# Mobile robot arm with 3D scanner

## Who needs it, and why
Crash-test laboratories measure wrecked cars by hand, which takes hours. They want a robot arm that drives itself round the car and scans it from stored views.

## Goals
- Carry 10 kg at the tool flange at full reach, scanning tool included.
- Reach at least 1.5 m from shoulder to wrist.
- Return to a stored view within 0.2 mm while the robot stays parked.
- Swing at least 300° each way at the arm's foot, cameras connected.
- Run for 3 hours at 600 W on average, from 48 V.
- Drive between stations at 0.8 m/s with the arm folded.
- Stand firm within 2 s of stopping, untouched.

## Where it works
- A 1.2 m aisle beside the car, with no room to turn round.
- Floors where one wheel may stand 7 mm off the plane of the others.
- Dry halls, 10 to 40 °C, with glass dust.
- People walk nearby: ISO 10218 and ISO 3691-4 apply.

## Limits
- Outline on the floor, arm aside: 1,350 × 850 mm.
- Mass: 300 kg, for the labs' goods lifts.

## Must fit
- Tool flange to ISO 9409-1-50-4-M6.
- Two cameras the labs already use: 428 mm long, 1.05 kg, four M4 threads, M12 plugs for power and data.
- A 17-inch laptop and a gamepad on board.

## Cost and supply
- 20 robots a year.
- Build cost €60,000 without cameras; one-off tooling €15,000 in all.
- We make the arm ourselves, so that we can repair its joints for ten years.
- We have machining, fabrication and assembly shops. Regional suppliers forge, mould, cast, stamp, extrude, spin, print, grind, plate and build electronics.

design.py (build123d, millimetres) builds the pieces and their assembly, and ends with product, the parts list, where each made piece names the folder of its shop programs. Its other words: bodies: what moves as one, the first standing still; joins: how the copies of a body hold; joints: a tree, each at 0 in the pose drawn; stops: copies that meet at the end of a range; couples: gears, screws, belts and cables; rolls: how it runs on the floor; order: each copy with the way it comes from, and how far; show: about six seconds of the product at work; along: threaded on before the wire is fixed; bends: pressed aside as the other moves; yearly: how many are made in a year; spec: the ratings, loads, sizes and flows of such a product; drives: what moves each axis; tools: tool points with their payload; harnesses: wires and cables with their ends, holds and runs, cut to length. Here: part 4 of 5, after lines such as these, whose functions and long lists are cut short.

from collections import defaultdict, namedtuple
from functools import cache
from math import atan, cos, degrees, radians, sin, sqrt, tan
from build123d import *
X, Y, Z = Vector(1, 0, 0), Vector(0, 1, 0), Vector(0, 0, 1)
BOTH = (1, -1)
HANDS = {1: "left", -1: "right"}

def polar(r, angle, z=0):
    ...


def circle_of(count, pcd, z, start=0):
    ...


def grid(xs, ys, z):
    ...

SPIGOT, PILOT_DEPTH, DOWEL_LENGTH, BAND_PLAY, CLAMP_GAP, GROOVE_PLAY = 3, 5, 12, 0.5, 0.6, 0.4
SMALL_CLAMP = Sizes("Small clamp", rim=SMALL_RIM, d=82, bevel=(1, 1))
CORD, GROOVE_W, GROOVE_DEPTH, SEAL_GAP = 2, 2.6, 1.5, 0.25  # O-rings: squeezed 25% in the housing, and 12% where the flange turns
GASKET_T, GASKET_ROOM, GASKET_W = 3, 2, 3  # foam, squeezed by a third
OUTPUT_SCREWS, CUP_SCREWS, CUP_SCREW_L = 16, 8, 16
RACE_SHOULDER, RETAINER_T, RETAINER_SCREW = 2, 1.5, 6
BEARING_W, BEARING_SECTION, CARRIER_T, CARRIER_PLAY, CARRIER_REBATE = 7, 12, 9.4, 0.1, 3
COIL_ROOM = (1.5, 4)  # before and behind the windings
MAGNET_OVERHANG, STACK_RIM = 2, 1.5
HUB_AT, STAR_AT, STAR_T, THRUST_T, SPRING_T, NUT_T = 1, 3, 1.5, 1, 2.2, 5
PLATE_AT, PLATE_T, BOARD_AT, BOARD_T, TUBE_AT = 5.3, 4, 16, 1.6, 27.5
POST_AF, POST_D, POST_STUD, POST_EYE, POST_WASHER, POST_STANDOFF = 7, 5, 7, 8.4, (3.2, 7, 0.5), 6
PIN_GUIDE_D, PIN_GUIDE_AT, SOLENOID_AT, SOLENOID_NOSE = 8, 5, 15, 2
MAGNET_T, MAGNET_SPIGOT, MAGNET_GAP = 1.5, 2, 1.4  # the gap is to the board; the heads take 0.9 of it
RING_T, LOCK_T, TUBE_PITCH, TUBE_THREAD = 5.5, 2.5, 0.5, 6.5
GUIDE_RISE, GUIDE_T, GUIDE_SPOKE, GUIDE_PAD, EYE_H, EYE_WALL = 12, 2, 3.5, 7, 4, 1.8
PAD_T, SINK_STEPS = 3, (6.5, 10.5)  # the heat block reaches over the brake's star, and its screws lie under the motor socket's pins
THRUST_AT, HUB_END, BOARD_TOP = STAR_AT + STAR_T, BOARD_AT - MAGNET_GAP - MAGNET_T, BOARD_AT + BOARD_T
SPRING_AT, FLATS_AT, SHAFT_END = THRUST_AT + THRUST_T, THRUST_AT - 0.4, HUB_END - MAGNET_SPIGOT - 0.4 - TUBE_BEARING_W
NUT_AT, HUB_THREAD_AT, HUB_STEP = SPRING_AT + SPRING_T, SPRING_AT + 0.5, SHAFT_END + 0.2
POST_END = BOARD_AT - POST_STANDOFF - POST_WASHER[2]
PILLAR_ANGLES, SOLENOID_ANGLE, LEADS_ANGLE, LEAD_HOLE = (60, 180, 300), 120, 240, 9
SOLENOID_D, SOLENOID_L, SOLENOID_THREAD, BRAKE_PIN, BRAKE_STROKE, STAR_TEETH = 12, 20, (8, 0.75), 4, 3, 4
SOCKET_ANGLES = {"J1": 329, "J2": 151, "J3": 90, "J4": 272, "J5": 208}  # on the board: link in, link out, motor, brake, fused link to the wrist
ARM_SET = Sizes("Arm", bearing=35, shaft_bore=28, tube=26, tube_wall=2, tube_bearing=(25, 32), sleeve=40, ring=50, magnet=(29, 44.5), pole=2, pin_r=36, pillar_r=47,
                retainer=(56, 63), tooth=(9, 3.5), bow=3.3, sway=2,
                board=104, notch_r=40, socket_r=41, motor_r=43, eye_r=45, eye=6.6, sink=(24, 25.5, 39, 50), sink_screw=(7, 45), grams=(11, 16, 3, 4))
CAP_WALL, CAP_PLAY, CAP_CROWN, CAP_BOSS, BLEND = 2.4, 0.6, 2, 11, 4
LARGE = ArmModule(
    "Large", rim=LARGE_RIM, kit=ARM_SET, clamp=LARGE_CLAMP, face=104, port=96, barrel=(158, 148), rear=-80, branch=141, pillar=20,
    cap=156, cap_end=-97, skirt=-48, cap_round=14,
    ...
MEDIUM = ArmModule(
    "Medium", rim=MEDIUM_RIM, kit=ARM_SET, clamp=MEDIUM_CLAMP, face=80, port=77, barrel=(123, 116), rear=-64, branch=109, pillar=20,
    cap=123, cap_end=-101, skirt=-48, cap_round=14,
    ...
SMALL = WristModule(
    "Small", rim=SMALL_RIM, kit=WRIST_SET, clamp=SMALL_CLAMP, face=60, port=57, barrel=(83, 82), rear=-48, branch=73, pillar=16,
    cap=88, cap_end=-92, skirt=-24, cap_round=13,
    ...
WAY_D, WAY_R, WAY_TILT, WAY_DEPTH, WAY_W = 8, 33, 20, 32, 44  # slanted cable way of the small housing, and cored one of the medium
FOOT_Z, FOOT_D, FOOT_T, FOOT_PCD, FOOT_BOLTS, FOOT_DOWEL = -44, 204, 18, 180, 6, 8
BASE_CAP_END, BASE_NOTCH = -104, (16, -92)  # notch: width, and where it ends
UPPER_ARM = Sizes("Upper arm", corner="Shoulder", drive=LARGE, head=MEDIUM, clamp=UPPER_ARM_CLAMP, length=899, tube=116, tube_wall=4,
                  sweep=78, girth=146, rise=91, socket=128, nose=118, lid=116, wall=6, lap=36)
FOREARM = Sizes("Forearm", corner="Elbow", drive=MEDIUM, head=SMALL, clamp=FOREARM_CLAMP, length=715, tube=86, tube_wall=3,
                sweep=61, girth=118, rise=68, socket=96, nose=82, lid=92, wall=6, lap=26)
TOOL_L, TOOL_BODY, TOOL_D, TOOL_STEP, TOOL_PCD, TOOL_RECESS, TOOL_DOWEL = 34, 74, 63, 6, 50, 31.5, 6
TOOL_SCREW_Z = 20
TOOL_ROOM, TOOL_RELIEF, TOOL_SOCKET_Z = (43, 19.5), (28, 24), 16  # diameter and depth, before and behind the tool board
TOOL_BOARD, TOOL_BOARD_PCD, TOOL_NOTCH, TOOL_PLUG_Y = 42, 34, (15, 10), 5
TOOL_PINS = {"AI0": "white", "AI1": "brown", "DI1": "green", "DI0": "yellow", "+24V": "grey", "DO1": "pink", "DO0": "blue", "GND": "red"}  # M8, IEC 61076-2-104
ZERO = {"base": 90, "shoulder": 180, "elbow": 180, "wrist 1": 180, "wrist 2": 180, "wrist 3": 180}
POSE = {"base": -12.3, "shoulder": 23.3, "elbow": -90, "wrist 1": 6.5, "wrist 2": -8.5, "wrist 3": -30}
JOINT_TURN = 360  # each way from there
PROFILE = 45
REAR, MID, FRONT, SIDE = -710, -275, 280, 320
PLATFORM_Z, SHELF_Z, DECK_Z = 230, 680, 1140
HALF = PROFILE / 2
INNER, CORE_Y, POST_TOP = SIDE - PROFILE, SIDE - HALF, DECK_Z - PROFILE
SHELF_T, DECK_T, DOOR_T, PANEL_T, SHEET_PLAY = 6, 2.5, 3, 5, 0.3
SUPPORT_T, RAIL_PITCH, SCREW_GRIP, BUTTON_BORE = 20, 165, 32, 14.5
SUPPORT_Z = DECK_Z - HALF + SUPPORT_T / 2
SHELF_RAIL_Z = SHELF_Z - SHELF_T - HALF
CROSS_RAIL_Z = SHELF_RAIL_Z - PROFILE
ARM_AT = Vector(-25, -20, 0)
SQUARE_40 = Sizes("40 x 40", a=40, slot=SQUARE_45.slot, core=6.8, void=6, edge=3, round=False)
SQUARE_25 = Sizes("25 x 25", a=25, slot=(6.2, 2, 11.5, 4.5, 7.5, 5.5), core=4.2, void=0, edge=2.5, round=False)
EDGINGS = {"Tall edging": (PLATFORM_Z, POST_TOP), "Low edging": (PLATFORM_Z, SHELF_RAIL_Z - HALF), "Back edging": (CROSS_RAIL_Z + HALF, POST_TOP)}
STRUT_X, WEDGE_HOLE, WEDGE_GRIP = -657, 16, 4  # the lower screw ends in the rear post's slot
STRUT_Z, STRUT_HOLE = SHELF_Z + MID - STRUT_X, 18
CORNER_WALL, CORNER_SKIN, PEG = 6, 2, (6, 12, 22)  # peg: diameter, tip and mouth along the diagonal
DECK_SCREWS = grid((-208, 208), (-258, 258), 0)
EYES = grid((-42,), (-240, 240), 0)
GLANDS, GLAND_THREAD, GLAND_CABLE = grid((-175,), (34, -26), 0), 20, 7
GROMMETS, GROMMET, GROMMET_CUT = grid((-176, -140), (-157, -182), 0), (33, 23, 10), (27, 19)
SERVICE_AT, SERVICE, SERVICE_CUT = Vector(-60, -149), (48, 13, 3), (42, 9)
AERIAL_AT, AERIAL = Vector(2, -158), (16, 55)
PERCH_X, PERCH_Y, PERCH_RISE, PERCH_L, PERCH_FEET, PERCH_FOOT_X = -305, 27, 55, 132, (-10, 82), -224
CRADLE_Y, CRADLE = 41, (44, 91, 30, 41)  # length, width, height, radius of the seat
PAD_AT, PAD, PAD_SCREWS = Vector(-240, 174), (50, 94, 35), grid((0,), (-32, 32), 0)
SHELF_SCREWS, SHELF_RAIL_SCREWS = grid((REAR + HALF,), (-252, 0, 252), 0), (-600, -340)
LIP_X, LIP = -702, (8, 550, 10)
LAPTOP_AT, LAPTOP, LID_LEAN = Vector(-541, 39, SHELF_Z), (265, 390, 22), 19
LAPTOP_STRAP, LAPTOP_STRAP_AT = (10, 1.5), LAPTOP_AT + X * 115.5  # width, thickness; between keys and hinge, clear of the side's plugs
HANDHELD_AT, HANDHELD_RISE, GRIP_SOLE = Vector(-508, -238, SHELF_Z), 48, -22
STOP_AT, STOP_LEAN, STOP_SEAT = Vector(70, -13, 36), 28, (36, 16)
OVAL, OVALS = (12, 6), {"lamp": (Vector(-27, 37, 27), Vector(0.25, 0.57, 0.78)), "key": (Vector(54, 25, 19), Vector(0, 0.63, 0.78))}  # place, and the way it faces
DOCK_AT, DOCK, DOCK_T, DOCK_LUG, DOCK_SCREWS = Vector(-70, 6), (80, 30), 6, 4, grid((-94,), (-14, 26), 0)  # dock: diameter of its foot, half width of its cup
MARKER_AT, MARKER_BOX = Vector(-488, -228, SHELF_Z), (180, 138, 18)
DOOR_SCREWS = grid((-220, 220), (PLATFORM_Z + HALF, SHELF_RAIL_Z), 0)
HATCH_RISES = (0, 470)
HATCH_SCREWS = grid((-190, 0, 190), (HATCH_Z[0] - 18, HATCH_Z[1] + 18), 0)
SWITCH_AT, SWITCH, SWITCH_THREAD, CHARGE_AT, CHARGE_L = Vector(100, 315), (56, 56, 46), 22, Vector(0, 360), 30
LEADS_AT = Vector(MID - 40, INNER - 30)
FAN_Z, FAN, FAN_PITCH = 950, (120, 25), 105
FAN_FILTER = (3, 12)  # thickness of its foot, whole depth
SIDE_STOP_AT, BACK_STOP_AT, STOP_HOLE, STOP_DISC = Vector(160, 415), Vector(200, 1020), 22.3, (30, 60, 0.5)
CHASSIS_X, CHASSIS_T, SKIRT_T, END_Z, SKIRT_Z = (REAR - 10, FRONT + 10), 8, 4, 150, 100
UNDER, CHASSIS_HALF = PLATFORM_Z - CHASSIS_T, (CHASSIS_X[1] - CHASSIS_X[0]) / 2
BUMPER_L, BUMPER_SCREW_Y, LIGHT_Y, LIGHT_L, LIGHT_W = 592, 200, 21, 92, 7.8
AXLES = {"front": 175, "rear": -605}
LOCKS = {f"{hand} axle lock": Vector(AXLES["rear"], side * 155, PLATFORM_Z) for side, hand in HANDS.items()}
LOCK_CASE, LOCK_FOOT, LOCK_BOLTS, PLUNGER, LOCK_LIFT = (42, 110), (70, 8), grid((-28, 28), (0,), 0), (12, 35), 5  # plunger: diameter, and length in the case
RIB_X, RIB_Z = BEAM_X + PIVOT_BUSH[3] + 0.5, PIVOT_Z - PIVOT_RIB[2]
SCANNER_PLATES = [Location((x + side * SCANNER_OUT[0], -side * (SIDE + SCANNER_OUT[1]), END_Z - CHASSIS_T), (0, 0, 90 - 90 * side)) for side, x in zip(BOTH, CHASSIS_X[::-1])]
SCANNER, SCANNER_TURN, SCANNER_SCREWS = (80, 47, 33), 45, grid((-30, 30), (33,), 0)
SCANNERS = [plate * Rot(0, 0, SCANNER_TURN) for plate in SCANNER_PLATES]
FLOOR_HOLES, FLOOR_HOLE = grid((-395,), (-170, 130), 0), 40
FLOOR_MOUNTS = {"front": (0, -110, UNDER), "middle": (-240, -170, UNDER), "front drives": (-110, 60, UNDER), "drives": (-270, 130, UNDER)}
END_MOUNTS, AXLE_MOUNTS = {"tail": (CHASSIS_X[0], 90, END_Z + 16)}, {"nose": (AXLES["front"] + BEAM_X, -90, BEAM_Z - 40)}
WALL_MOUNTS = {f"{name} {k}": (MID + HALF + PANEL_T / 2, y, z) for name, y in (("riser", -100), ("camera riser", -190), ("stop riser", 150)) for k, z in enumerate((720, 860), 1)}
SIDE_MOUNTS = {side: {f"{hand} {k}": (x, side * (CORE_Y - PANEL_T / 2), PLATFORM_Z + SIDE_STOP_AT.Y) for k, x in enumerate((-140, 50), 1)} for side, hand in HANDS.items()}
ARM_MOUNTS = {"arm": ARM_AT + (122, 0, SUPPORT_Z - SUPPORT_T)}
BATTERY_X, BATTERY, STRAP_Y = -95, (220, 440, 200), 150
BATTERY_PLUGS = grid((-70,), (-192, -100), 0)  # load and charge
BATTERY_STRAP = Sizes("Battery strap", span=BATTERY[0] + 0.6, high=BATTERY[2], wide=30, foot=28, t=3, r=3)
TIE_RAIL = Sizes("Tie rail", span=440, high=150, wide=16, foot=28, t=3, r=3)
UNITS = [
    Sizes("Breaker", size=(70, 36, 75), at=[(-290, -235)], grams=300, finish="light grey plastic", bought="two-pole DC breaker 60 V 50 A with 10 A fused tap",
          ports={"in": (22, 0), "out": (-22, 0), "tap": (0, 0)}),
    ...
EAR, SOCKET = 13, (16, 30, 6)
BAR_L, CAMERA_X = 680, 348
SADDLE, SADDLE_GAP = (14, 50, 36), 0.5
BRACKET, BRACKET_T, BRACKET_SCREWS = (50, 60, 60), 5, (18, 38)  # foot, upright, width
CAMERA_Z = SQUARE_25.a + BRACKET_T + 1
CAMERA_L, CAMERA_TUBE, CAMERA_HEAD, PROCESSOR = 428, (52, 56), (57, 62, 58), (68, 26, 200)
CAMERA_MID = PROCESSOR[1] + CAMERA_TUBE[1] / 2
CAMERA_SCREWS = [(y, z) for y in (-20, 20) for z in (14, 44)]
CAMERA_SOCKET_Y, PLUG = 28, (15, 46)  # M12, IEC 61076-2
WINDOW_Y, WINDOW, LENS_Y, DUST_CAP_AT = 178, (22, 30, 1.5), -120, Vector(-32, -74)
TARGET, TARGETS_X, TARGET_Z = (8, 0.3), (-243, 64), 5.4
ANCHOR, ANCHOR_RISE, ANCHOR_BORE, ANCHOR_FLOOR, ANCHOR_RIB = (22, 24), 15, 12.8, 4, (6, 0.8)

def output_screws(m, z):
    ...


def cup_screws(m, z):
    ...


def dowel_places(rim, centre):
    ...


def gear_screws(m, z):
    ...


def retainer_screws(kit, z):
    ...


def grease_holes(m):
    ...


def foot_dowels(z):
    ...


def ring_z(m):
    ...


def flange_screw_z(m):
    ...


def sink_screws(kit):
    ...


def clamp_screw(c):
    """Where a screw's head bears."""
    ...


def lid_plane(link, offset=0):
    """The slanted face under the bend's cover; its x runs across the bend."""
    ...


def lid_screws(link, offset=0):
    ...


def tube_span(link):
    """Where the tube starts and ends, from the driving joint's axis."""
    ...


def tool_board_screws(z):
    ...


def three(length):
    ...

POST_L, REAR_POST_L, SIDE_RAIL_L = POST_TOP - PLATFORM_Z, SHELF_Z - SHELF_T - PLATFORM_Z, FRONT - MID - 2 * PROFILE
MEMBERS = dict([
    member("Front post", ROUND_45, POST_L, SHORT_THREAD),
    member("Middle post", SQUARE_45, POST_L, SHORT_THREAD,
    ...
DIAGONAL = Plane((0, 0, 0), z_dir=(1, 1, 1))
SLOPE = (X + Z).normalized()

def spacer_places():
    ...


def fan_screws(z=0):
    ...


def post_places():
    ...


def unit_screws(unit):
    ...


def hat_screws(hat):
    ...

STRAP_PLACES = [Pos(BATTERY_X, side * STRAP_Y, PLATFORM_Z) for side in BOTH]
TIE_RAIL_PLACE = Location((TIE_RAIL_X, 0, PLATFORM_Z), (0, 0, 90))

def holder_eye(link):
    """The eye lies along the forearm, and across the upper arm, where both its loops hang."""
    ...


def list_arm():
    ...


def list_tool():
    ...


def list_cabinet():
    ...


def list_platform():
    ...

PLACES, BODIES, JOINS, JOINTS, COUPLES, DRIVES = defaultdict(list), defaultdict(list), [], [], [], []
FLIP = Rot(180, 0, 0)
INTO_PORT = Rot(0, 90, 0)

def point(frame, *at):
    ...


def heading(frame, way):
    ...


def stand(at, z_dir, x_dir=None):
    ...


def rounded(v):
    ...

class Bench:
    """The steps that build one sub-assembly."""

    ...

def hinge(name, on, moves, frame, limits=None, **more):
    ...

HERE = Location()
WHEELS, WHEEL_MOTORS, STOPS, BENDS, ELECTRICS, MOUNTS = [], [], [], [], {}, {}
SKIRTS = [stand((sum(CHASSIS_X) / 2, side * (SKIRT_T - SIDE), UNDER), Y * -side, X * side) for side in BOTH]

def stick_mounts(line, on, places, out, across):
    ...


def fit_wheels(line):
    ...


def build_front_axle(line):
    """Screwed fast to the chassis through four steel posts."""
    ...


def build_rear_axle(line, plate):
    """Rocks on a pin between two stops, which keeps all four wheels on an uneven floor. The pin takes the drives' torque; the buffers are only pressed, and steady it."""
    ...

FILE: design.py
def fit_axle_locks(line, beam):
    """At a station each plunger runs down until it meets the rear beam, however that stands. The rear wheels then take their share of the arm's moment, with up to 2 kN on a plunger."""
    for name, at in LOCKS.items():
        case, plunger = line.put_unit([("Axle lock", Pos(at)), ("Axle lock plunger", Pos(at), name)], HERE)
        line.screws("Cap", 5, 16, Pos(at), [screw + Z * LOCK_FOOT[1] for screw in LOCK_BOLTS])
        JOINTS.append({"name": name, "type": "slide", "on": line.body, "moves": name, "at": at, "axis": Z, "range": [0, LOCK_LIFT]})
        STOPS.extend({"joint": name, "at": end, "between": [plunger, other]} for end, other in ((0, beam), (LOCK_LIFT, case)))
        DRIVES.append({"joint": name, "by": [case, plunger], "rated": 300, "peak": 300, "speed": 10})


def build_platform(line):
    plate = line.put("Chassis plate", Pos(0, 0, UNDER))
    for side, x, scanner, skirt in zip(BOTH, CHASSIS_X[::-1], SCANNER_PLATES, SKIRTS):
        end = line.put("End plate", stand((x - side * CHASSIS_T, 0, UNDER), X * side, Y * side), -Y, to=plate, by="weld")  # MAG fillet welds
        line.put("Sill", skirt * Pos(0, 0, -CHASSIS_T), -Y, to=plate, by="weld")
        line.put("Pivot rib", stand((AXLES["rear"] + side * RIB_X, 0, UNDER), X * side, Y * side), -Y, to=plate, by="weld")
        line.put("Scanner plate", scanner, -Z, to=end, by="weld")
    stick_mounts(line, plate, FLOOR_MOUNTS, -Z, Y)
    build_front_axle(line)
    fit_axle_locks(line, build_rear_axle(line, plate))
    for side, x in zip(BOTH, CHASSIS_X[::-1]):
        place = stand((x + side * HALF, -BUMPER_L / 2, PLATFORM_Z - HALF), Y, X * side)
        bumper = line.put("Bumper", place, X)
        line.screws("Button", 8, 40, place, [Vector(SCREW_GRIP - HALF, 0, BUMPER_L / 2 + k * BUMPER_SCREW_Y) for k in BOTH], X)
        for cap in (FLIP, Pos(0, 0, BUMPER_L)):
            line.put("End cap", place * cap, to=bumper, by="press")
    line.put("Status light", Pos(CHASSIS_X[1] + HALF, LIGHT_Y, PLATFORM_Z), to="Bumper-1", by="glue")
    for at in FLOOR_HOLES:
        line.put("Floor grommet", Pos(at + Z * PLATFORM_Z), to=plate, by="snap")
    stick_mounts(line, end, END_MOUNTS, -X, Z)
    line.put("Battery", Pos(BATTERY_X, 0, PLATFORM_Z), travel=240)
    for hat, place in (*[(BATTERY_STRAP, place) for place in STRAP_PLACES], (TIE_RAIL, TIE_RAIL_PLACE)):
        line.put(hat.name, place, travel=240)
        line.screws("Button", 5, 10, place, [at + Z * hat.t for at in hat_screws(hat)])
    for unit in UNITS:
        for at in unit.at:
            place = Pos(*at, PLATFORM_Z)
            ELECTRICS[line.put(unit.name, place, travel=240)] = (unit, place)
            line.screws("Button", 5, 10, place, [screw + Z * 3 for screw in unit_screws(unit)])


def nutted(line, name, piece, place, nuts, way, travel=120):
    """A profile with slot nuts (point, way out of the slot) slid in from its end."""
    rail, section = Bench(line.body), MEMBERS[piece].section
    copy, along = rail.put(piece, place), heading(place, Z)
    for at, out in sorted(nuts, key=lambda nut: nut[0].dot(along)):
        core = place.position + along * (at - place.position).dot(along)
        rail.put(f"Slot nut M{6 if section.a == PROFILE else 4}", stand(core + out * (section.a / 2 - section.slot[1]), out, along), X, MEMBERS[piece].length)
    line.mount(name, rail, HERE, way, travel)
    return copy


SWITCH_PANEL = stand(((MID + REAR + PROFILE) / 2, PANEL_T / 2 - CORE_Y, PLATFORM_Z), -Y, X)
SIDE_FACES = {side: stand(((MID + FRONT) / 2, side * (CORE_Y + PANEL_T / 2), PLATFORM_Z), Y * side, X * -side) for side in BOTH}
BACK_PANEL = stand((MID + HALF - PANEL_T / 2, 0, 0), X, Y)
SIDE_PANELS = {side: stand(((MID + FRONT) / 2, side * CORE_Y + PANEL_T / 2, PLATFORM_Z), -Y, X) for side in BOTH}
EMERGENCY_STOPS = {**{hand: SIDE_FACES[side] * Pos(-side * SIDE_STOP_AT.X, SIDE_STOP_AT.Y) for side, hand in HANDS.items()}, "back": BACK_PANEL * Pos(BACK_STOP_AT) * FLIP}


def snap_edging(line, name, post, x, side, out, panel):
    """The strip snaps into the post's slot, and its lips grip the panel."""
    strip = line.put(name, stand(Vector(x, side * CORE_Y, EDGINGS[name][0]) + out * HALF, Z, out), X, 20, to=post, by="snap")
    JOINS.append([panel, strip, "clamp"])


def fit_emergency_stop(line, face, panel):
    line.put("Emergency stop disc", face, travel=20, to=panel, by="glue")
    line.put_unit([("Emergency stop body", face), ("Emergency stop head", face)], face, travel=40)
    line.put("Emergency stop nut", face * Pos(0, 0, -PANEL_T) * FLIP, travel=30)
    line.put("Emergency stop contacts", face, -Z, 30)


def build_frame(line):
    rear, sunk = REAR + HALF, SCREW_GRIP - HALF
    for side in BOTH:
        front = line.put("Front post", stand((FRONT - HALF, side * CORE_Y, PLATFORM_Z), Z, X if side > 0 else -Y))
        middle = nutted(line, f"middle post {(3 - side) // 2}", "Middle post", Pos(MID + HALF, side * CORE_Y, PLATFORM_Z), [(Z * (STRUT_Z + WEDGE_HOLE), -X)], Z)
        tall, low = f"Side panel-{(3 - side) // 2}", "Low panel" if side > 0 else "Switch panel"
        for out, panel in ((-X, tall), (Y * -side, "Front panel-1")):
            snap_edging(line, "Tall edging", front, FRONT - HALF, side, out, panel)
        for name, out, panel in zip(EDGINGS, (X, -X, Y * -side), (tall, f"{low}-1", "Back panel-1")):
            snap_edging(line, name, middle, MID + HALF, side, out, panel)
        low = line.put(low, Pos(0, (side + 1) * CORE_Y) * SWITCH_PANEL, -X, 20)
        post = Bench(line.body)
        snap_edging(post, "Low edging", post.put("Rear post", stand((rear, side * CORE_Y, PLATFORM_Z + REAR_POST_L * (side < 0)), Z * side, Y * side)), rear, side, X, low)
        line.mount(f"rear post {(3 - side) // 2}", post, HERE, -X, 20)
    line.screws("Button", 8, 20, HERE, [at + Z * UNDER for at in post_places()], -Z)
    line.put("Main switch", SWITCH_PANEL * Pos(SWITCH_AT), -Z, 30)
    line.put("Main switch knob", SWITCH_PANEL * Pos(SWITCH_AT + Z * PANEL_T))
    line.put("Charge socket", SWITCH_PANEL * Pos(CHARGE_AT + Z * PANEL_T))
    line.put("Gland nut", SWITCH_PANEL * Pos(CHARGE_AT) * FLIP, travel=30)
    for place in SCANNERS:
        line.put_unit([("Safety scanner", place), ("Scanner hood", place)], place, X)
        line.screws("Cap", 5, 55, place, [at - Z * SCANNER[1] for at in SCANNER_SCREWS], -Z)
    for name, z, nuts in (("door sill", PLATFORM_Z + HALF, []), ("door head", SHELF_RAIL_Z, [(at, Z) for at in SHELF_SCREWS])):
        nutted(line, name, "Cross rail", stand((rear, -INNER, z), Y, X), nuts + [(Y * at.X, -X) for at in DOOR_SCREWS[::2]], -X)
    line.put("Cross rail", stand((MID + HALF, -INNER, CROSS_RAIL_Z), Y, X), X)
    for side in BOTH:
        line.screws("Button", 8, 50, HERE, [Vector(rear, side * (CORE_Y + sunk), z) for z in (PLATFORM_Z + HALF, SHELF_RAIL_Z)], Y * side)
        line.screws("Button", 8, 50, HERE, [Vector(MID + HALF, side * (CORE_Y + sunk), CROSS_RAIL_Z)], Y * side)
        nutted(line, f"shelf rail {(3 - side) // 2}", "Shelf rail", stand((MID, side * CORE_Y, SHELF_RAIL_Z), -X, Z), [(X * x, Z) for x in SHELF_RAIL_SCREWS], Z)
        line.screws("Button", 8, 50, HERE, [Vector(MID + SCREW_GRIP, side * CORE_Y, SHELF_RAIL_Z)], X)
        panel = line.put("Side panel", SIDE_PANELS[side], Y, POST_L)
        fit_emergency_stop(line, EMERGENCY_STOPS[HANDS[side]], panel)
        stick_mounts(line, panel, SIDE_MOUNTS[side], Y * -side, Z)
        JOINS.extend([insert, panel, "press"] for insert in line.put_all("Insert", [SIDE_FACES[side] * Pos(at + Y * rise) for rise in HATCH_RISES for at in HATCH_SCREWS]))  # knurled, and pressed in hot
    line.put("Front panel", stand((FRONT - HALF - PANEL_T / 2, 0, PLATFORM_Z), X, Y), Y, POST_L)
    back, place = Bench(line.body), BACK_PANEL
    stick_mounts(back, back.put("Back panel", place), WALL_MOUNTS, X, Y)
    back.put("Fan", place * Pos(0, FAN_Z, PANEL_T))  # blows inward
    back.put("Fan filter", place * Pos(0, FAN_Z) * FLIP)
    back.screws("Button", 5, 20, place, [at + Y * FAN_Z for at in fan_screws(-FAN_FILTER[0])], -Z)
    line.mount("back panel", back, HERE, Z, POST_TOP - CROSS_RAIL_Z)
    shelf = line.put("Shelf", Pos(0, 0, SHELF_Z - SHELF_T))
    line.screws("Button", 6, 16, Pos(0, 0, SHELF_Z), SHELF_SCREWS + grid(SHELF_RAIL_SCREWS, (-CORE_Y, CORE_Y), 0))
    line.put("Shelf grommet", Pos(LEADS_AT + Z * SHELF_Z), to=shelf, by="snap")
    line.put("Shelf lip", Pos(LIP_X, 0, SHELF_Z), to=shelf, by="glue")
    fit_emergency_stop(line, EMERGENCY_STOPS["back"], "Back panel-1")
    for side in BOTH:
        strut, wedges = Bench(line.body), (Pos(STRUT_X, side * CORE_Y, SHELF_Z), stand((MID, side * CORE_Y, STRUT_Z), -X, -Z))
        strut.put("Strut", wedges[0] * stand(SLOPE * SQUARE_40.a / 2, SLOPE, Y))
        for wedge in wedges:
            strut.put("Strut connector", wedge, -SLOPE)
            strut.screws("Button", 8, 20, wedge, [SLOPE * (SQUARE_40.a / 2 - CORNER_WALL)], -SLOPE)
        line.mount(f"strut {(3 - side) // 2}", strut, HERE, (Z - X).normalized())
        for wedge, length in zip(wedges, (12, 16)):
            line.screws("Button", 6, length, wedge, [Vector(-WEDGE_HOLE, 0, WEDGE_GRIP)])


def build_top(line):
    top, z, sunk = Bench(line.body), DECK_Z - HALF, SCREW_GRIP - HALF
    stick_mounts(top, top.put("Support plate", Pos(0, 0, SUPPORT_Z - SUPPORT_T)), ARM_MOUNTS, -Z, Y)
    for piece, place in (("Front rail", stand((FRONT - HALF, INNER, z), -Y, X)), ("Side rail", stand((MID + PROFILE, CORE_Y, z), X, Y)), ("Side rail", stand((FRONT - PROFILE, -CORE_Y, z), -X, -Y))):
        top.put(piece, place, X)
        top.screws("Button", 8, 50, place, [Vector(sunk, 0, along) for along in three(MEMBERS[piece].length)], X)
    corners = [("Ball", stand((FRONT - PROFILE, INNER, POST_TOP), Z, X)), ("Ball", stand((FRONT - PROFILE, -INNER, POST_TOP), Z, -Y)),
               ("Rear", stand((MID + PROFILE, INNER, POST_TOP), Y, -X)), ("Rear", stand((MID + PROFILE, -INNER, POST_TOP), Z, -X))]
    for kind, place in corners:
        top.put(f"{kind} corner connector", place, DIAGONAL.z_dir)
        for out in (X, Y)[:1 + (kind == "Ball")]:
            top.screws("Button", 8, 20, place, [(X + Y + Z - out) * HALF + out * CORNER_WALL], out)
    line.mount("top frame", top, HERE)
    line.screws("Button", 8, 20, HERE, [at + Z * (POST_TOP + CORNER_WALL) for at in post_places()[:4]])
    for k, (kind, place) in enumerate(corners):
        line.put(f"{kind} corner cap", place, DIAGONAL.z_dir, to=f"{kind} corner connector-{k % 2 + 1}", by="press")
    line.put_all("Deck spacer", [Pos(at + Z * SUPPORT_Z) for at in spacer_places()])
    line.put_all("Eye spacer", [Pos(at + Z * SUPPORT_Z) for at in EYES])
    fittings, level = Bench(line.body), Pos(0, 0, DECK_Z)
    deck = fittings.put("Deck", level * Pos(0, 0, -DECK_T))
    for piece, nut, places in (("Cable gland", "Gland nut", GLANDS), ("Aerial", "Aerial nut", [AERIAL_AT])):
        fittings.put_all(piece, [level * Pos(at) for at in places])
        fittings.put_all(nut, [level * Pos(at - Z * DECK_T) * FLIP for at in places])
    for piece, at in zip(("Service port", "Bundle grommet", *["Blind grommet"] * 3), (SERVICE_AT, *GROMMETS)):
        fittings.put(piece, level * Pos(at), to=deck, by="snap")
    line.mount("deck", fittings, HERE)
    line.put_all("Lifting eye", [level * Pos(at) * Rot(0, 0, 60) for at in EYES])
    line.put_all("Perch bracket", [level * Pos(0, y) for y in PERCH_FEET])
    line.screws("Button", 6, 30, level, DECK_SCREWS)
    line.lug_screws(30, level, grid((PERCH_FOOT_X,), PERCH_FEET, 0), Z)
    seat = level * Pos(PAD_AT + Z * PROFILE)
    place = seat * stand((0, -PAD[1] / 2, -HALF), Y, X)
    rail = line.put("Holder rail", place, -Y)
    for cap in (FLIP, Pos(0, 0, PAD[1])):
        line.put("End cap", place * cap, travel=20, to=rail, by="press")
    line.put("Gamepad holder", seat)
    line.lug_screws(80, seat, PAD_SCREWS, Z, kind="Cap")
    perch = level * Pos(PERCH_X, 0, PERCH_RISE)
    place, cradle_screws = perch * stand((0, PERCH_Y - PERCH_L / 2, 0), Y, X), (CRADLE_Y - 20, CRADLE_Y + 20)
    bar = nutted(line, "perch", "Perch", place, [(Y * y, X) for y in PERCH_FEET] + [(Y * y, -X) for y in cradle_screws], -X)
    line.lug_screws(16, perch, grid((HALF,), PERCH_FEET, 0), X)
    line.put("Pendant cradle", perch * Pos(-HALF, CRADLE_Y), -X)
    line.lug_screws(16, perch, grid((-HALF,), cradle_screws, 0), -X)
    for cap in (FLIP, Pos(0, 0, PERCH_L)):
        line.put("End cap", place * cap, to=bar, by="press")


def lay_shelf(line):
    laptop, handheld = Pos(LAPTOP_AT), Pos(HANDHELD_AT + Z * HANDHELD_RISE)
    lid = laptop * Location((LAPTOP[0] / 2 - 6, 0, LAPTOP[2] + 5), (0, LID_LEAN, 0))
    under_strut, out_of_cup = [rounded(Y * 60), rounded(Z * 80)], [rounded(Z * 30), rounded(Y * 60), rounded(Z * 80)]
    line.put("Marker box", Pos(MARKER_AT), to="Shelf-1", by="rests", path=under_strut)
    dock = line.put("Handheld dock", handheld, path=under_strut)
    line.screws("Button", 5, 10, handheld, [at + Z * (DOCK_LUG - HANDHELD_RISE) for at in DOCK_SCREWS])
    JOINS.append([line.put_unit([("Laptop base", laptop), ("Laptop keys", laptop), ("Laptop lid", lid)], HERE, travel=40)[0], "Shelf-1", "rests"])
    JOINS.append([line.put("Laptop strap", Pos(LAPTOP_STRAP_AT), to="Laptop base-1", by="tie", in_place="wound"), "Shelf-1", "tie"])
    parts = [(f"Handheld {part}", handheld) for part in ("grip", "keys", *OVALS)] + [("Stop button", handheld * Location(STOP_AT, (0, STOP_LEAN, 0)))]
    JOINS.append([line.put_unit(parts, HERE, path=out_of_cup)[0], dock, "rests"])


Joint = namedtuple("Joint", "name m frame rear output housing flange windings solenoid plate board guide eye")


def fit_gear_unit(bench, m, frame, output, moves):
    _, flexspline = bench.put_unit([(f"{m.name} gear case", frame), (f"{m.name} flexspline", output, moves)], frame)
    for port in grease_holes(m):
        bench.screws("Button", 3, 6, frame, [port.at], -port.along)
    bench.screws("Cap", *m.gear_screw[1:], frame, gear_screws(m, m.seat + m.gear_t))
    return flexspline


def fit_gear_set(bench, m, frame, output, moves):
    """The cup goes on the wave generator, and the circular spline over it from its closed end. The ring nut seats on the bearing, and gets threadlocker."""
    on, race, top = bench.body, Pos(0, 0, m.crossed_seat), Pos(0, 0, m.crossed_top)
    flexspline = bench.put(f"{m.name} flexspline", output, body=moves)
    bench.put(f"{m.name} circular spline", frame)
    bench.screws("Cap", *m.gear_screw[1:], frame, gear_screws(m, m.seat + m.gear_t))
    driven = Bench(moves)
    hub = driven.put(f"{m.name} output hub", output)
    _, ring = driven.put_unit([(f"{m.name} output bearing outer ring", frame * race, on), (f"{m.name} output bearing inner ring", output * race)], frame)
    JOINS.append([ring, hub, "press"])
    driven.put(f"{m.name} cable tube", output * Pos(0, 0, m.tube_end), -Z, to=hub, by="glue")
    bench.mount(f"{moves} hub", driven, frame, travel=170)
    bench.put(f"{m.name} ring nut", frame * top)
    bench.body = moves
    bench.screws("Cap", m.cup_screw, CUP_SCREW_L, output, cup_screws(m, m.out))
    bench.put(f"{m.name} bearing spacer", output * top)
    bench.body = on
    return flexspline

def build_joint(name, m, frame, on, moves, housing_piece=None):
    """One joint module on its bench. All that is pressed on the rotor shaft goes on while its other end is open and stands on the anvil, so no ball carries the force."""
    kit, spins, slips, bench = m.kit, f"{name} rotor", f"{name} brake clutch", Bench(on)
    output, rear = frame * Rot(0, 0, ZERO[name] + POSE[name]), frame * Pos(0, 0, m.wall) * FLIP

    def bearing(piece, place, outer=on, inner=spins):
        return bench.put_unit([(f"{kit.name} {piece} outer ring", place, outer), (f"{kit.name} {piece} inner ring", place, inner)], place)

    housing = bench.put(housing_piece or f"{m.name} housing", frame)
    fixed, rear_race = bearing("bearing", frame * Pos(0, 0, m.race))
    bench.put(f"{kit.name} bearing retainer", frame * Pos(0, 0, m.retainer))
    bench.screws("Button", 3, RETAINER_SCREW, frame, retainer_screws(kit, m.retainer + RETAINER_T))
    stator, windings = bench.put_unit([(f"{m.name} stator", frame), (f"{m.name} windings", frame)], frame)
    spindle = Bench(spins)
    shaft = spindle.put(f"{m.name} rotor shaft", frame)
    rotor = spindle.put(f"{m.name} rotor", frame, to=shaft, by="glue")
    bench.mount(f"{name} spindle", spindle, frame, travel=140)
    _, front_race = bearing("bearing", frame * Pos(0, 0, m.ledge))
    bench.put(f"{kit.name} preload washer", frame * Pos(0, 0, m.ledge + BEARING_W))
    shield = Bench(on)
    shield.put(f"{m.name} bearing carrier", frame)
    shield.o_ring(m.gear - 2 * (CARRIER_REBATE - GROOVE_DEPTH), frame * Pos(0, 0, m.gear_end - GROOVE_DEPTH / 2))
    bench.mount(f"{name} carrier", shield, frame)
    cam = bench.put(f"{m.name} wave generator", frame, body=spins, to=shaft, by="press")
    hub = bench.put(f"{kit.name} brake hub", rear, body=spins, to=shaft, by="press")
    steady, _ = bearing("tube bearing", rear * Pos(0, 0, SHAFT_END), spins, moves)
    JOINS.extend([[stator, housing, "glue"], [fixed, housing, "press"], [rear_race, shaft, "press"], [front_race, shaft, "press"], [steady, hub, "press"]])
    flexspline = (fit_gear_unit if m is SMALL else fit_gear_set)(bench, m, frame, output, moves)
    seal = Bench(on)
    seal.put(f"{m.name} seal ring", frame, to=housing, by="press")
    seal.o_ring(m.mouth, frame * Pos(0, 0, ring_z(m)))
    bench.mount(f"{name} seal", seal, frame)
    driven = Bench(moves)
    flange = driven.put(f"{m.name} output flange", output)
    driven.o_ring(m.rim.neck, output * Pos(0, 0, ring_z(m)))
    if m is SMALL:
        driven.put(f"{m.name} cable tube", output * Pos(0, 0, m.tube_end), -Z, to=flange, by="glue")
    driven.dowels(m.rim.dowel, DOWEL_LENGTH, output, dowel_places(m.rim, Z * m.face), flange)
    bench.mount(f"{name} output", driven, frame, travel=170)
    bench.body = moves
    bench.screws("Cap", *m.output_screw, output, output_screws(m, flange_screw_z(m)))
    bench.body = spins
    star = bench.put(f"{kit.name} brake star", rear * Location((0, 0, STAR_AT), (0, 0, 180 / STAR_TEETH - SOLENOID_ANGLE)), body=slips)
    washer = bench.put(f"{kit.name} thrust washer", rear * Pos(0, 0, THRUST_AT))
    bench.put(f"{m.name} wave spring", rear * Pos(0, 0, SPRING_AT))
    setting = Bench(spins)
    setting.put(f"{kit.name} brake nut", rear * Pos(0, 0, NUT_AT))
    for side in BOTH:
        setting.put("Brake set screw", rear * stand((side * kit.sleeve / 2, 0, NUT_AT + NUT_T / 2), X * side), travel=10)
    bench.mount(f"{name} brake nut", setting, rear)
    bench.put(f"{kit.name} motor encoder ring", rear * Pos(0, 0, HUB_END), to=hub, by="glue")
    bench.body = on
    sink = bench.put(f"{kit.name} heat block", rear)
    bench.screws("Button", 3, 16, rear, sink_screws(kit))
    bench.put(f"{kit.name} gap pad", rear * Pos(0, 0, BOARD_AT - PAD_T), to=sink, by="glue")
    bench.put_all("Brake post", pillar_places(kit, rear, 0)[1:])
    brake, pin = Bench(on), rear * Pos(polar(kit.pin_r, -SOLENOID_ANGLE))
    plate = brake.put(f"{kit.name} brake plate", rear * Pos(0, 0, PLATE_AT))
    brake.put("Pin guide", pin, to=plate, by="press")
    solenoid = brake.put_unit([(piece, pin * Pos(0, 0, SOLENOID_AT)) for piece in ("Brake solenoid", "Brake pin")], rear)[0]
    bench.mount(f"{name} brake", brake, rear)
    bench.put_all("Washer M3", pillar_places(kit, rear, POST_END)[1:])
    bench.put_all(f"Standoff M3x{POST_STANDOFF}", pillar_places(kit, rear, BOARD_AT - POST_STANDOFF)[1:])
    bench.put(f"Standoff M3x{BOARD_AT}", pillar_places(kit, rear, 0)[0])
    board = bench.put(f"{kit.name} drive board", rear * Pos(0, 0, BOARD_AT))
    bench.put_all(f"Standoff M3x{GUIDE_RISE}", pillar_places(kit, rear, BOARD_TOP))
    ring = rear * Pos(0, 0, BOARD_TOP + MAGNET_GAP + RING_T)
    bench.put(f"{kit.name} output encoder ring", ring * FLIP, -Z, body=moves)
    bench.put(f"{kit.name} encoder nut", ring, body=moves)
    guide = eye = bench.put(f"{kit.name} wire guide", rear * Pos(0, 0, BOARD_TOP + GUIDE_RISE))
    if m is MEDIUM:  # narrows the eye for the wrist's thinner wires
        eye = bench.put("Eye bush", rear * Pos(0, 0, BOARD_TOP + GUIDE_RISE), to=guide, by="glue")
    bench.put_all(f"Standoff M3x{m.pillar}", pillar_places(kit, rear, BOARD_TOP + GUIDE_RISE + GUIDE_T))
    hinge(name, on, moves, frame, [round(limit - POSE[name], 1) for limit in (-JOINT_TURN, JOINT_TURN)])
    hinge(spins, on, spins, frame)
    hinge(slips, spins, slips, rear, holds_by=[washer, star])  # slips only when the pin stops the star
    COUPLES.append({"follows": spins, "drive": name, "ratio": -m.ratio, "between": [cam, flexspline], "unit": True})
    DRIVES.append({"joint": name, "by": [stator, rotor], "rated": m.rated, "peak": m.peak, "speed": m.speed, "brake": True})
    return bench, Joint(name, m, frame, rear, output, housing, flange, windings, solenoid, plate, board, guide, eye)


def pillar_places(kit, rear, z):
    return [rear * Location(polar(kit.pillar_r, angle, z), (0, 0, angle)) for angle in PILLAR_ANGLES]


def close_clamp(line, clamp, frame, rims):
    halves = [frame * Rot(0, 0, angle) for angle in (90, 270)]
    for place in halves:
        half = line.put(f"{clamp.name} half", place, Y, 60)
        JOINS.extend([half, rim, "clamp"] for rim in rims)
    for place in halves:
        line.screws("Cap", clamp.rim.screw, 4 * clamp.rim.screw, place, [clamp_screw(clamp)], Y)


TUBES = {}


def build_link(line, link, joint):
    """Bend, tube and tube end on a joint's output; gives the face and the piece that the next housing meets."""
    work, bend_place = Bench(line.body), joint.output * Pos(0, 0, joint.m.face)
    TUBES[link.name] = along = bend_place * Pos(0, 0, link.rise) * INTO_PORT
    face, rim = along * Pos(0, 0, link.length - link.head.port), link.head.rim
    bend = work.put(f"{link.corner} bend", bend_place)
    tube = work.put(f"{link.name} tube", along * Pos(0, 0, tube_span(link)[0]), to=bend, by="glue")
    end = work.put(f"{link.name} tube end", face, to=tube, by="glue")
    work.dowels(rim.dowel, DOWEL_LENGTH, face, dowel_places(rim, (0, 0, 0)), end)
    line.mount(link.name.lower(), work, bend_place, travel=40)
    close_clamp(line, joint.m.clamp, bend_place, (joint.flange, bend))
    return face, end


ARM = []
CHAIN = [("shoulder", LARGE, "upper arm", None), ("elbow", MEDIUM, "forearm", UPPER_ARM), ("wrist 1", SMALL, "wrist link 1", FOREARM),
         ("wrist 2", SMALL, "wrist link 2", None), ("wrist 3", SMALL, "tool", None)]


def build_arm(line):
    frame = Pos(ARM_AT + Z * (SUPPORT_Z - FOOT_Z))
    line.dowels(FOOT_DOWEL, 20, frame, foot_dowels(FOOT_Z), "Support plate-1")
    bench, joint = build_joint("base", LARGE, frame, line.body, "shoulder link", "Base housing")
    line.mount("base joint", bench, frame)
    line.screws("Cap", 8, 35, frame, circle_of(FOOT_BOLTS, FOOT_PCD, FOOT_Z + FOOT_T))
    ARM.append(joint)
    line.body = "shoulder link"
    for name, m, moves, link in CHAIN:
        face, rim, clamp = (*build_link(line, link, joint), link.clamp) if link else (joint.output * Pos(0, 0, joint.m.face), joint.flange, joint.m.clamp)
        bench, joint = build_joint(name, m, face * Pos(0, 0, m.port) * INTO_PORT, line.body, moves)
        line.mount(f"{name} joint", bench, face, travel=40)
        close_clamp(line, clamp, face, (rim, joint.housing))
        ARM.append(joint)
        line.body = moves
    face = joint.output * Pos(0, 0, SMALL.face)
    nose = Bench(line.body)
    flange = nose.put("Tool flange", face)
    nose.put("Tool socket", face * stand((0, TOOL_BODY / 2 - 1, TOOL_SOCKET_Z), Y))
    nose.screws("Button", 3, 6, face, [Vector(0, -TOOL_BODY / 2, TOOL_SCREW_Z)], -Y)  # earths a tool
    nose.put("Tool board", face * Location((0, 0, TOOL_ROOM[1]), (0, 180, 0)), travel=40)
    nose.screws("Button", 3, 6, face, tool_board_screws(TOOL_ROOM[1] - BOARD_T), -Z)
    line.mount("tool flange", nose, face, travel=40)
    close_clamp(line, SMALL_CLAMP, face, (joint.flange, flange))
    line.body = "platform"
    by_hatch = [rounded(Z * -200), rounded(Y * -450)]
    line.put("Base cap", frame, path=by_hatch)
    line.screws("Button", 3, 8, frame, [polar(ARM_SET.pillar_r, angle, LARGE.boss - CAP_WALL) for angle in PILLAR_ANGLES], -Z, path=by_hatch)
    for joint, before, (_, m, moves, link) in zip(ARM[1:], ARM, CHAIN):
        line.body = next(body for body, copies in BODIES.items() if joint.housing in copies)
        line.put(f"{m.name} cap gasket", joint.frame * Pos(0, 0, m.rear - GASKET_T), -Z, 75, to=joint.housing, by="glue")  # self-adhesive
        line.put(f"{m.name} cap", joint.frame, -Z, 75)
        line.screws("Button", 3, 8, joint.frame, [polar(m.kit.pillar_r, angle, m.boss - CAP_WALL) for angle in PILLAR_ANGLES], -Z)
        if link:
            bend_place, out = before.output * Pos(0, 0, before.m.face), lid_plane(link).z_dir
            line.put(f"{link.corner} cover gasket", bend_place * lid_plane(link).location, travel=40, to=f"{link.corner} bend-1", by="glue")
            line.put(f"{link.corner} cover", bend_place, out, 40)
            line.screws("Button", 3, 8, bend_place, lid_screws(link, CAP_WALL), out)
    return face * Pos(0, 0, TOOL_L)


HOLDERS = []
STRAPS = ((UPPER_ARM, 185, 0), (FOREARM, 205, 15), (FOREARM, 562, 25))  # along the tube, and the holder's angle round it
BAR_STRAP_X, ANCHOR_X = -204, -125


def build_tool(line, tool):
    line.body = "tool"
    bar, cameras = SQUARE_25.a, [tool * Rot(0, 0, angle) * Pos(-CAMERA_X, 0, CAMERA_Z) for angle in (0, 180)]
    brackets = [camera * Pos(PROCESSOR[0] / 2, 0, bar - CAMERA_Z) for camera in cameras]
    anchor = tool * stand((ANCHOR_X, bar / 2, bar / 2), Y, X)
    nuts = [(point(bracket, x, 0), heading(tool, Z)) for bracket in brackets for x in BRACKET_SCREWS] + [(anchor.position, heading(anchor, Z))]
    bench = Bench("tool")
    copy = nutted(bench, "camera bar", "Camera bar", tool * stand((-BAR_L / 2, 0, bar / 2), X, Y), nuts, heading(tool, Z))
    bench.put("Loom anchor", anchor, travel=20)
    bench.screws("Cap", 4, 10, anchor, [Z * ANCHOR_FLOOR])
    line.mount("bar with anchor", bench, tool)
    screws = circle_of(4, TOOL_PCD, SADDLE[2], 45)
    line.put_all("Saddle", [tool * Pos(at.X, 0) for at in screws[:2]])
    line.screws("Cap", 6, 45, tool, screws)
    for camera, bracket in zip(cameras, brackets):
        line.put("Camera bracket", bracket)
        line.screws("Cap", 4, 12, bracket, grid(BRACKET_SCREWS, (0,), BRACKET_T))
        parts = [("Camera processor", camera), ("Camera tube", camera), ("Camera lens", camera * Pos(0, LENS_Y, CAMERA_MID + CAMERA_TUBE[1] / 2)),
                 *[(piece, camera * Rot(0, 0, angle)) for piece in ("Camera head", "Camera window") for angle in (0, 180)]]
        line.put_unit(parts + [("Camera dust cap", camera * Pos(DUST_CAP_AT) * FLIP)] * (camera is cameras[0]), camera, -X)
        line.screws("Cap", 4, 12, camera, [Vector(PROCESSOR[0] / 2 + BRACKET_T, y, z) for y, z in CAMERA_SCREWS], X)
        for piece, side in (("Power plug", -1), ("Data plug", 1)):
            line.put(piece, camera * Pos(0, side * CAMERA_SOCKET_Y) * FLIP, travel=30)
    for x in TARGETS_X:
        line.put("Target", tool * stand((x, -bar / 2, TARGET_Z), -Y), travel=20, to=copy, by="glue")
    line.put("Bar strap", tool * Pos(BAR_STRAP_X, 0, bar / 2), to=copy, by="tie", in_place="wound")
    for link, along, angle in STRAPS:
        line.body, place = link.name.lower(), TUBES[link.name] * Location((0, 0, along), (0, 0, angle))
        holder = line.put(f"{link.name} cable holder", place, X, 30)
        JOINS.append([line.put(f"{link.name} strap", place, to=f"{link.name} tube-1", by="tie", in_place="wound"), holder, "tie"])
        HOLDERS.append((holder, place * holder_eye(link)))


list_platform()
list_cabinet()
list_arm()
list_tool()
LINE = Bench("platform")
build_platform(LINE)
build_frame(LINE)
fit_wheels(LINE)
build_top(LINE)
lay_shelf(LINE)
TOOL = build_arm(LINE)
build_tool(LINE, TOOL)
LINE.body = "platform"
for face in (side * Pos(0, rise) for side in SIDE_FACES.values() for rise in HATCH_RISES):
    LINE.put("Hatch", face)
    LINE.screws("Button", 5, 10, face, [at + Z * DOOR_T for at in HATCH_SCREWS])
DOOR = stand((REAR, 0, 0), -X, -Y)
LINE.put("Service door", DOOR)
LINE.screws("Button", 6, 12, DOOR, [at + Z * DOOR_T for at in DOOR_SCREWS])

# ---------------------------------------------------------------- wiring
#
# 48 V, 50 A: battery > main switch > breaker > two contactors in series > inrush limiter > fuse block > arm controller (30 A fuse) and four wheel drives (15 A each).
# Driving takes 4 x 10 A with the arm at rest; scanning takes 15 A, and 31 A for 2 s, with the wheels at rest. The charge socket goes to the battery's own charge port, 20 A.
# 48 V, 8 A: the breaker's fused tap > converter.  24 V, 15 A: the converter's fused outlets > safety controller (which feeds both laser scanners, both axle locks
# and the wheel drives' logic), the arm controller's logic, platform computer, switch, laptop, fan and both cameras. No stop switches this rail off.
# A scanner's trip is a protective stop: on two channels the safety controller has arm and wheels ramp down and stand under power.
# Each of the three fixed stop buttons, and the handheld's, starts the same ramps and drops both contactors 1.2 s later; the brakes close at rest.
# The contactors' mirror contacts are read back. The safety controller frees the arm only while both axle locks signal contact, and the wheels only while neither does.
# The locks open only with the arm folded over the deck or pointing ahead. The wheels ramp at 1 m/s2 at most, and run at 0.3 m/s at most unless the arm is folded.
# Each gearmotor holds its drive, brake and encoder. A screened 120 ohm pair runs from the platform computer through the safety controller, which reads the wheels' speeds
# from it, and from drive to drive; the computer and the last drive end it. Scans and the safety controller's state reach the computer through the switch.
# The arm controller sends 48 V, 15 A and CAN from board to board through the hollow shafts; the elbow's board passes up to 9 A to the wrist through a 10 A fuse (J5).
# Each board drives its motor (J3) and its 12 V brake solenoid (J4), and reads the two magnet rings with its own heads.
# The tool board makes a current-limited 24 V, 0.5 A for the tool socket. It and the arm controller end the bus with 120 ohms each.

PLUG_LENGTH = {"pluggable": 10, "RJ45": 22, "SB50": 32, "XT60": 16, "USB-A": 24, "barrel": 24, "SMA": 14, "M12": 46, "M23": 64, "Mega-Fit": 14, "ferrule": 5}
BOARD_PLUG, TERMINAL_PLUG, MOTOR_PLUG, ANGLED_PLUG = 17, 22, 30, Vector(20, 20)
TERMINAL_AMPS = 16  # the arm boards' links take the high-current series of the 5.08 plug terminals; their motors take MR60 plugs, 30 A and 60 A at peak
CAN_CABLE = ("violet 2x0.25 screened twisted-pair cable, 120 ohm", 4.8)


class Loom:
    """One harness. A run is cut to the length of the way that the fitter leads it, plus its slack."""

    def __init__(self, name, after=None):
        self.spots, self.plan = {}, {"name": name, **({"after": after} if after else {}), "ends": {}, "holds": {}, "runs": [], "wires": [], "cables": []}
        HARNESSES.append(self.plan)

    def end(self, key, on, by, at, out, **more):
        self.plan["ends"][key] = {"on": on, "by": by, "at": rounded(Vector(at)), "out": rounded(out), **more}
        self.spots[key] = Vector(at) + out * PLUG_LENGTH.get(by.split()[0], 0) * ("drawn" not in more)
        return self.spots[key]

    def inline(self, key, mate, by, at, out, body):
        self.plan["ends"][key] = {"by": by, "at": rounded(at), "out": rounded(out), "mates": f"{mate.plan['name']}.{key}", "body": body, "fitted_in_place": True}
        self.spots[key] = at + out * PLUG_LENGTH[by]

    def board(self, key, joint, ref, **more):
        rating = {"amps": TERMINAL_AMPS} if joint.m.kit is ARM_SET and ref in ("J1", "J2") else {}
        self.plan["ends"][key] = {"board": joint.board, "ref": ref, **rating, **more}
        self.spots[key] = over(joint, joint.m.kit.motor_r if ref == "J3" else joint.m.kit.socket_r, SOCKET_ANGLES[ref], plug_height(joint, ref))

    def tool_board(self, key, ref, at, **more):
        self.plan["ends"][key] = {"board": "Tool board-1", "ref": ref, **more}
        self.spots[key] = point(PLACES["Tool board"][0], at)

    def eye(self, key, joint, r):
        return self.hold(key, over(joint, r, 0, GUIDE_RISE + EYE_H / 2), heading(joint.rear, Z), by=joint.guide if r else joint.eye)

    def port(self, key, copy, name, by, **more):
        unit, place = ELECTRICS[copy]
        return self.end(key, copy, by, point(place, *unit.ports[name], unit.size[2] + SOCKET[2]), Z, row=rounded(Y), keyed="label and coding pin", **more)

    def hold(self, key, at, along, **how):
        self.plan["holds"][key] = {**how, "at": rounded(Vector(at)), "along": rounded(along)}
        self.spots[key] = Vector(at)
        return self.spots[key]

    def mount(self, key, bundle):
        copy, at, out, along = MOUNTS[key]
        return self.hold(key, at + out * (6.3 + bundle / 2), along, tie=copy)

    def run(self, *via, slack=0, **how):
        way, path, points = [via[0]], [self.spots[via[0]]], []
        for stop in via[1:]:
            if isinstance(stop, str):
                length = Edge.make_spline([*path, self.spots[stop]]).length
                way += [round(length + slack + 0.5), *points, stop]
                path, points = [self.spots[stop]], []
            else:
                path.append(Vector(stop))
                points.append([round(c, 1) for c in path[-1]])
        self.plan["runs"].append({"via": way, **how})

    def wire(self, net, start, end, kind, amps=0.1):
        self.plan["wires"].append([net, start, end, kind, amps])

    def pair(self, net, start, end, size, amps, pin=1):
        self.wire(net, f"{start}.{pin}", f"{end}.1", f"{size} red", amps)
        self.wire("GND", f"{start}.{pin + 1}", f"{end}.2", f"{size} black", amps)

    def bus(self, start, end, size, pin=3):
        self.wire("CANH", f"{start}.{pin}", f"{end}.3", f"{size} yellow")
        self.wire("CANL", f"{start}.{pin + 1}", f"{end}.4", f"{size} green")

    def can(self, start, start_pin, end, end_pin):
        """Its screen is on the shell of a round plug, and on the third pin of a terminal."""
        cores = [[net, str(start_pin + k), str(end_pin + k), colour, 0.1] for k, (net, colour) in enumerate((("CANH", "white"), ("CANL", "brown")))]
        self.plan["cables"].append({"kind": CAN_CABLE[0], "d": CAN_CABLE[1], "from": start, "to": end, "cores": cores})

    def cable(self, kind, d, start, end, amps=0.1):
        self.plan["cables"].append({"kind": kind, "d": d, "from": start, "to": end, "amps": amps})


def over(joint, r, angle, z):
    """A point over a joint's board."""
    return point(joint.rear, polar(r, angle, BOARD_TOP + z))


def plug_height(joint, ref):
    tall = {"J1": TERMINAL_PLUG, "J2": TERMINAL_PLUG, "J3": MOTOR_PLUG} if joint.m.kit is ARM_SET else {}
    return tall.get(ref, BOARD_PLUG)


def wire_joint(joint, gauge):
    m, r = joint.m, joint.m.kit.socket_r
    lead_r, holds = (m.lead_r, []) if m is LARGE else (m.lead_r + 2, ["potted"])  # the large motors' leads fill their hole; thinner ones are set in it with silicone
    motor = Loom(f"{joint.name.capitalize()} motor leads", joint.board)
    motor.end("motor", joint.windings, "lead", point(joint.frame, polar(min(m.lead_r, m.stator / 2 - STACK_RIM - 0.5), LEADS_ANGLE, m.floor + COIL_ROOM[1])),
              heading(joint.frame, -Z), row=rounded(heading(joint.frame, polar(1, LEADS_ANGLE + 90))))
    motor.board("drive", joint, "J3", fitted_in_place=True)
    for key in holds:
        motor.hold(key, point(joint.frame, polar(lead_r, LEADS_ANGLE, m.wall + 1)), heading(joint.frame, Z), by="glue", on=joint.housing)
    top = plug_height(joint, "J3")  # over the tall plugs the leads loop flat, under the cap
    loop = [(m.lead_r, 126, 22), (r, 108, top + 12)] if m is SMALL else [(36, 117, 16), (28, 102, top - 2), (34, SOCKET_ANGLES["J3"], top + (8 if m is LARGE else 5.5))]
    motor.run("motor", *holds, over(joint, lead_r, -LEADS_ANGLE, 0), *[over(joint, *at) for at in loop], "drive", slack=-0.4)
    for k, (phase, colour) in enumerate(zip("UVW", ("brown", "black", "grey")), 1):
        motor.wire(phase, f"motor.{k}", f"drive.{k}", f"AWG{gauge} silicone {colour}", m.amps)
    brake = Loom(f"{joint.name.capitalize()} brake leads", joint.board)
    brake.end("coil", joint.solenoid, "lead", point(joint.rear, polar(m.kit.pin_r, -SOLENOID_ANGLE, SOLENOID_AT + SOLENOID_L)), heading(joint.rear, Z))
    brake.board("drive", joint, "J4")
    brake.run("coil", over(joint, r, 244, 24), over(joint, r, 260, 25), "drive", slack=6, cover="twisted")
    brake.wire("+12V", "coil.1", "drive.1", "AWG26 silicone red")
    brake.wire("BRAKE", "coil.2", "drive.2", "AWG26 silicone blue")


def way_out(loom, joint, ref):
    """From the board's outgoing plug, by the guide's middle eye, through the cable tube."""
    r, angle, top = joint.m.kit.socket_r, SOCKET_ANGLES[ref], plug_height(joint, ref) + 0.4 * joint.m.kit.socket_r
    loom.board("out", joint, ref, fitted_in_place=True, keyed="colour and coding pin")
    loom.eye("axis", joint, 0)
    return ["out", over(joint, 0.85 * r, angle, top - 4), over(joint, r / 2, angle, top), over(joint, 0.13 * r, angle, top - 6), "axis",
            point(joint.frame, 0, 0, joint.m.wall), point(joint.frame, 0, 0, joint.m.face - 6)]


def way_in(loom, joint):
    """From the housing's side port, past the motor and by the guide's outer eye, to the board's incoming plug."""
    m, kit = joint.m, joint.m.kit
    loom.board("in", joint, "J1", fitted_in_place=True, keyed="colour and coding pin")
    loom.eye("eye", joint, kit.eye_r)
    inside = {LARGE: [(86, -14), (74, -31), (56, -41)], MEDIUM: [(74, -14), (58, -29), (48, -41)], SMALL: [(50, -2), (42, -11), (WAY_R + 1, m.wall), (WAY_R + 1, m.wall - THRUST_AT)]}[m]
    return [*[point(joint.frame, x, 0, z) for x, z in inside], over(joint, kit.eye_r, 0, 2), "eye", over(joint, kit.eye_r, 0, plug_height(joint, "J1") + 3),
            over(joint, kit.socket_r + 1, -15, plug_height(joint, "J1") + 12), "in"]


def wire_arm():
    for joint, gauge in zip(ARM, (14, 14, 16, 22, 22, 22)):
        wire_joint(joint, gauge)
    for before, joint, (_, _, _, link), (gauge, amps) in zip(ARM, ARM[1:], CHAIN, ((14, 15), (14, 15), (20, 9), (20, 6), (20, 3))):
        loom = Loom(f"{joint.name.capitalize()} link", f"@{joint.name} joint")
        through = [point(before.output, 8, 0, before.m.face + link.rise / 2), *[point(TUBES[link.name], 0, 0, z) for z in (link.nose, link.length / 2, tube_span(link)[1] - 30)]] if link else []
        loom.run(*way_out(loom, before, "J5" if before.m is MEDIUM else "J2"), *through, *way_in(loom, joint), slack=1, cover="twisted")
        loom.pair("+48V_WRIST>+48V" if before.m is MEDIUM else "+48V", "out", "in", f"AWG{gauge} silicone", amps)
        loom.bus("out", "in", "AWG22 silicone")
    loom = Loom("Tool link", "@tool flange")
    loom.tool_board("tool", "J1", Z * BOARD_T, after="Tool board-1")
    loom.run(*way_out(loom, ARM[-1], "J2"), "tool", slack=1, cover="twisted")
    loom.pair("+48V", "out", "tool", "AWG20 silicone", 0.4)
    loom.bus("out", "tool", "AWG22 silicone")
    loom, socket = Loom("Tool socket leads", "Tool board-1"), PLACES["Tool socket"][0]
    loom.tool_board("board", "J2", Vector(0, TOOL_PLUG_Y + 7, BOARD_T + 1.5), fitted_in_place=True)
    loom.end("socket", "Tool socket-1", "lead", point(socket, 0, 0, -7), heading(socket, -Z), pitch=0.7)
    loom.run("board", "socket", slack=1)
    for pin, (net, colour) in enumerate(TOOL_PINS.items(), 1):
        loom.wire(net, f"board.{pin}", f"socket.{pin}", f"AWG28 PTFE {colour}", 0.5 if net in ("+24V", "GND") else 0.1)
    loom = Loom("Arm cable", "@base joint")
    start = loom.port("controller", "Arm controller-1", "arm", "Mega-Fit 2x2")
    bus = loom.port("bus", "Arm controller-1", "bus", "pluggable 3.81 4")
    loom.board("in", ARM[0], "J1", keyed="colour and coding pin")
    tie, notch, fork = loom.mount("arm", 8), point(ARM[0].frame, LARGE.bay / 2, 0, BASE_NOTCH[1] + 3), loom.hold("fork", (start + bus) / 2 + Z * 90, Z)
    loom.run("controller", start + Z * 30, "fork")
    loom.run("bus", bus + Z * 30, "fork", cover="twisted")
    loom.run("fork", fork + Z * 100, tie + (55, 0, -150), tie + (40, 0, -20), "arm", slack=10, cover="twisted")
    loom.run("arm", tie + (-22, 0, -4), notch, loom.spots["in"] + (8, 5, -17), "in", slack=2, cover="twisted")
    loom.pair("+48V", "controller", "in", "AWG14 silicone", 15)
    loom.bus("bus", "in", "AWG22 silicone", 1)


FITTED = f"Button screw M5x10-{2 * (len(ELECTRICS) + len(STRAP_PLACES) + 1)}"  # the last screw of the electrics


def wire_supply():
    links = [("Breaker-1", "out", "Contactor-1", "in", 16, 42), ("Contactor-1", "out", "Contactor-2", "out", 16, 42), ("Contactor-2", "in", "Inrush limiter-1", "in", 16, 42),
             ("Inrush limiter-1", "out", "Fuse block-1", "in", 16, 42), ("Breaker-1", "tap", "Converter-1", "in", 1.5, 8), ("Fuse block-1", "arm", "Arm controller-1", "supply", 6, 15)]
    for (first, out, second, into, size, amps), top in zip(links, (375, 420, 385, 385, 455, 480)):
        loom, by = Loom(f"Supply to {second.lower()}", FITTED), {"by": "ferrule", "pitch": 12}
        start, end = loom.port("from", first, out, **by), loom.port("to", second, into, **by)
        loom.run("from", *[(*tuple(start + (end - start) * t)[:2], z) for t, z in ((0.03, top - 25), (0.5, top), (0.97, top - 25))], "to")
        loom.pair("+48V", "from", "to", f"{size} mm2", amps)
    loom = Loom("Battery lead", "Gland nut-1")
    (load, charge), switch = (at + (BATTERY_X, 0, PLATFORM_Z + BATTERY[2] + 10) for at in BATTERY_PLUGS), point(SWITCH_PANEL, SWITCH_AT - Z * 30)
    start = loom.end("battery", "Battery-1", "SB50", load, Z, row=rounded(Y))
    end = loom.end("switch", "Main switch-1", "ferrule", switch + X * SWITCH[0] / 2, X, row=rounded(Z), pitch=12)
    loom.run("battery", start + (-12, -8, 42), end + (65, 12, 0), "switch")
    loom.pair("+48V", "battery", "switch", "16 mm2", 50)
    loom = Loom("Supply to breaker", "Gland nut-1")
    start = loom.end("switch", "Main switch-1", "ferrule", switch - Z * SWITCH[1] / 2, -Z, row=rounded(X), pitch=12)
    end = loom.port("breaker", "Breaker-1", "in", "ferrule", pitch=12)
    loom.run("switch", start + (8, 0, -40), end + (-8, -6, 70), "breaker")
    loom.pair("+48V", "switch", "breaker", "16 mm2", 50)
    loom = Loom("Charge lead", "Gland nut-1")
    start = loom.end("socket", "Charge socket-1", "lead", point(SWITCH_PANEL, CHARGE_AT + Z * (PANEL_T - CHARGE_L)), Y)
    end = loom.end("battery", "Battery-1", "XT60", charge, Z, row=rounded(Y), fitted_in_place=True)
    loom.run("socket", start + (12, 45, 0), (MID - 60, -140, 570), end + (-35, -5, 75), "battery")
    loom.pair("CHARGE", "socket", "battery", "AWG12 silicone", 20)
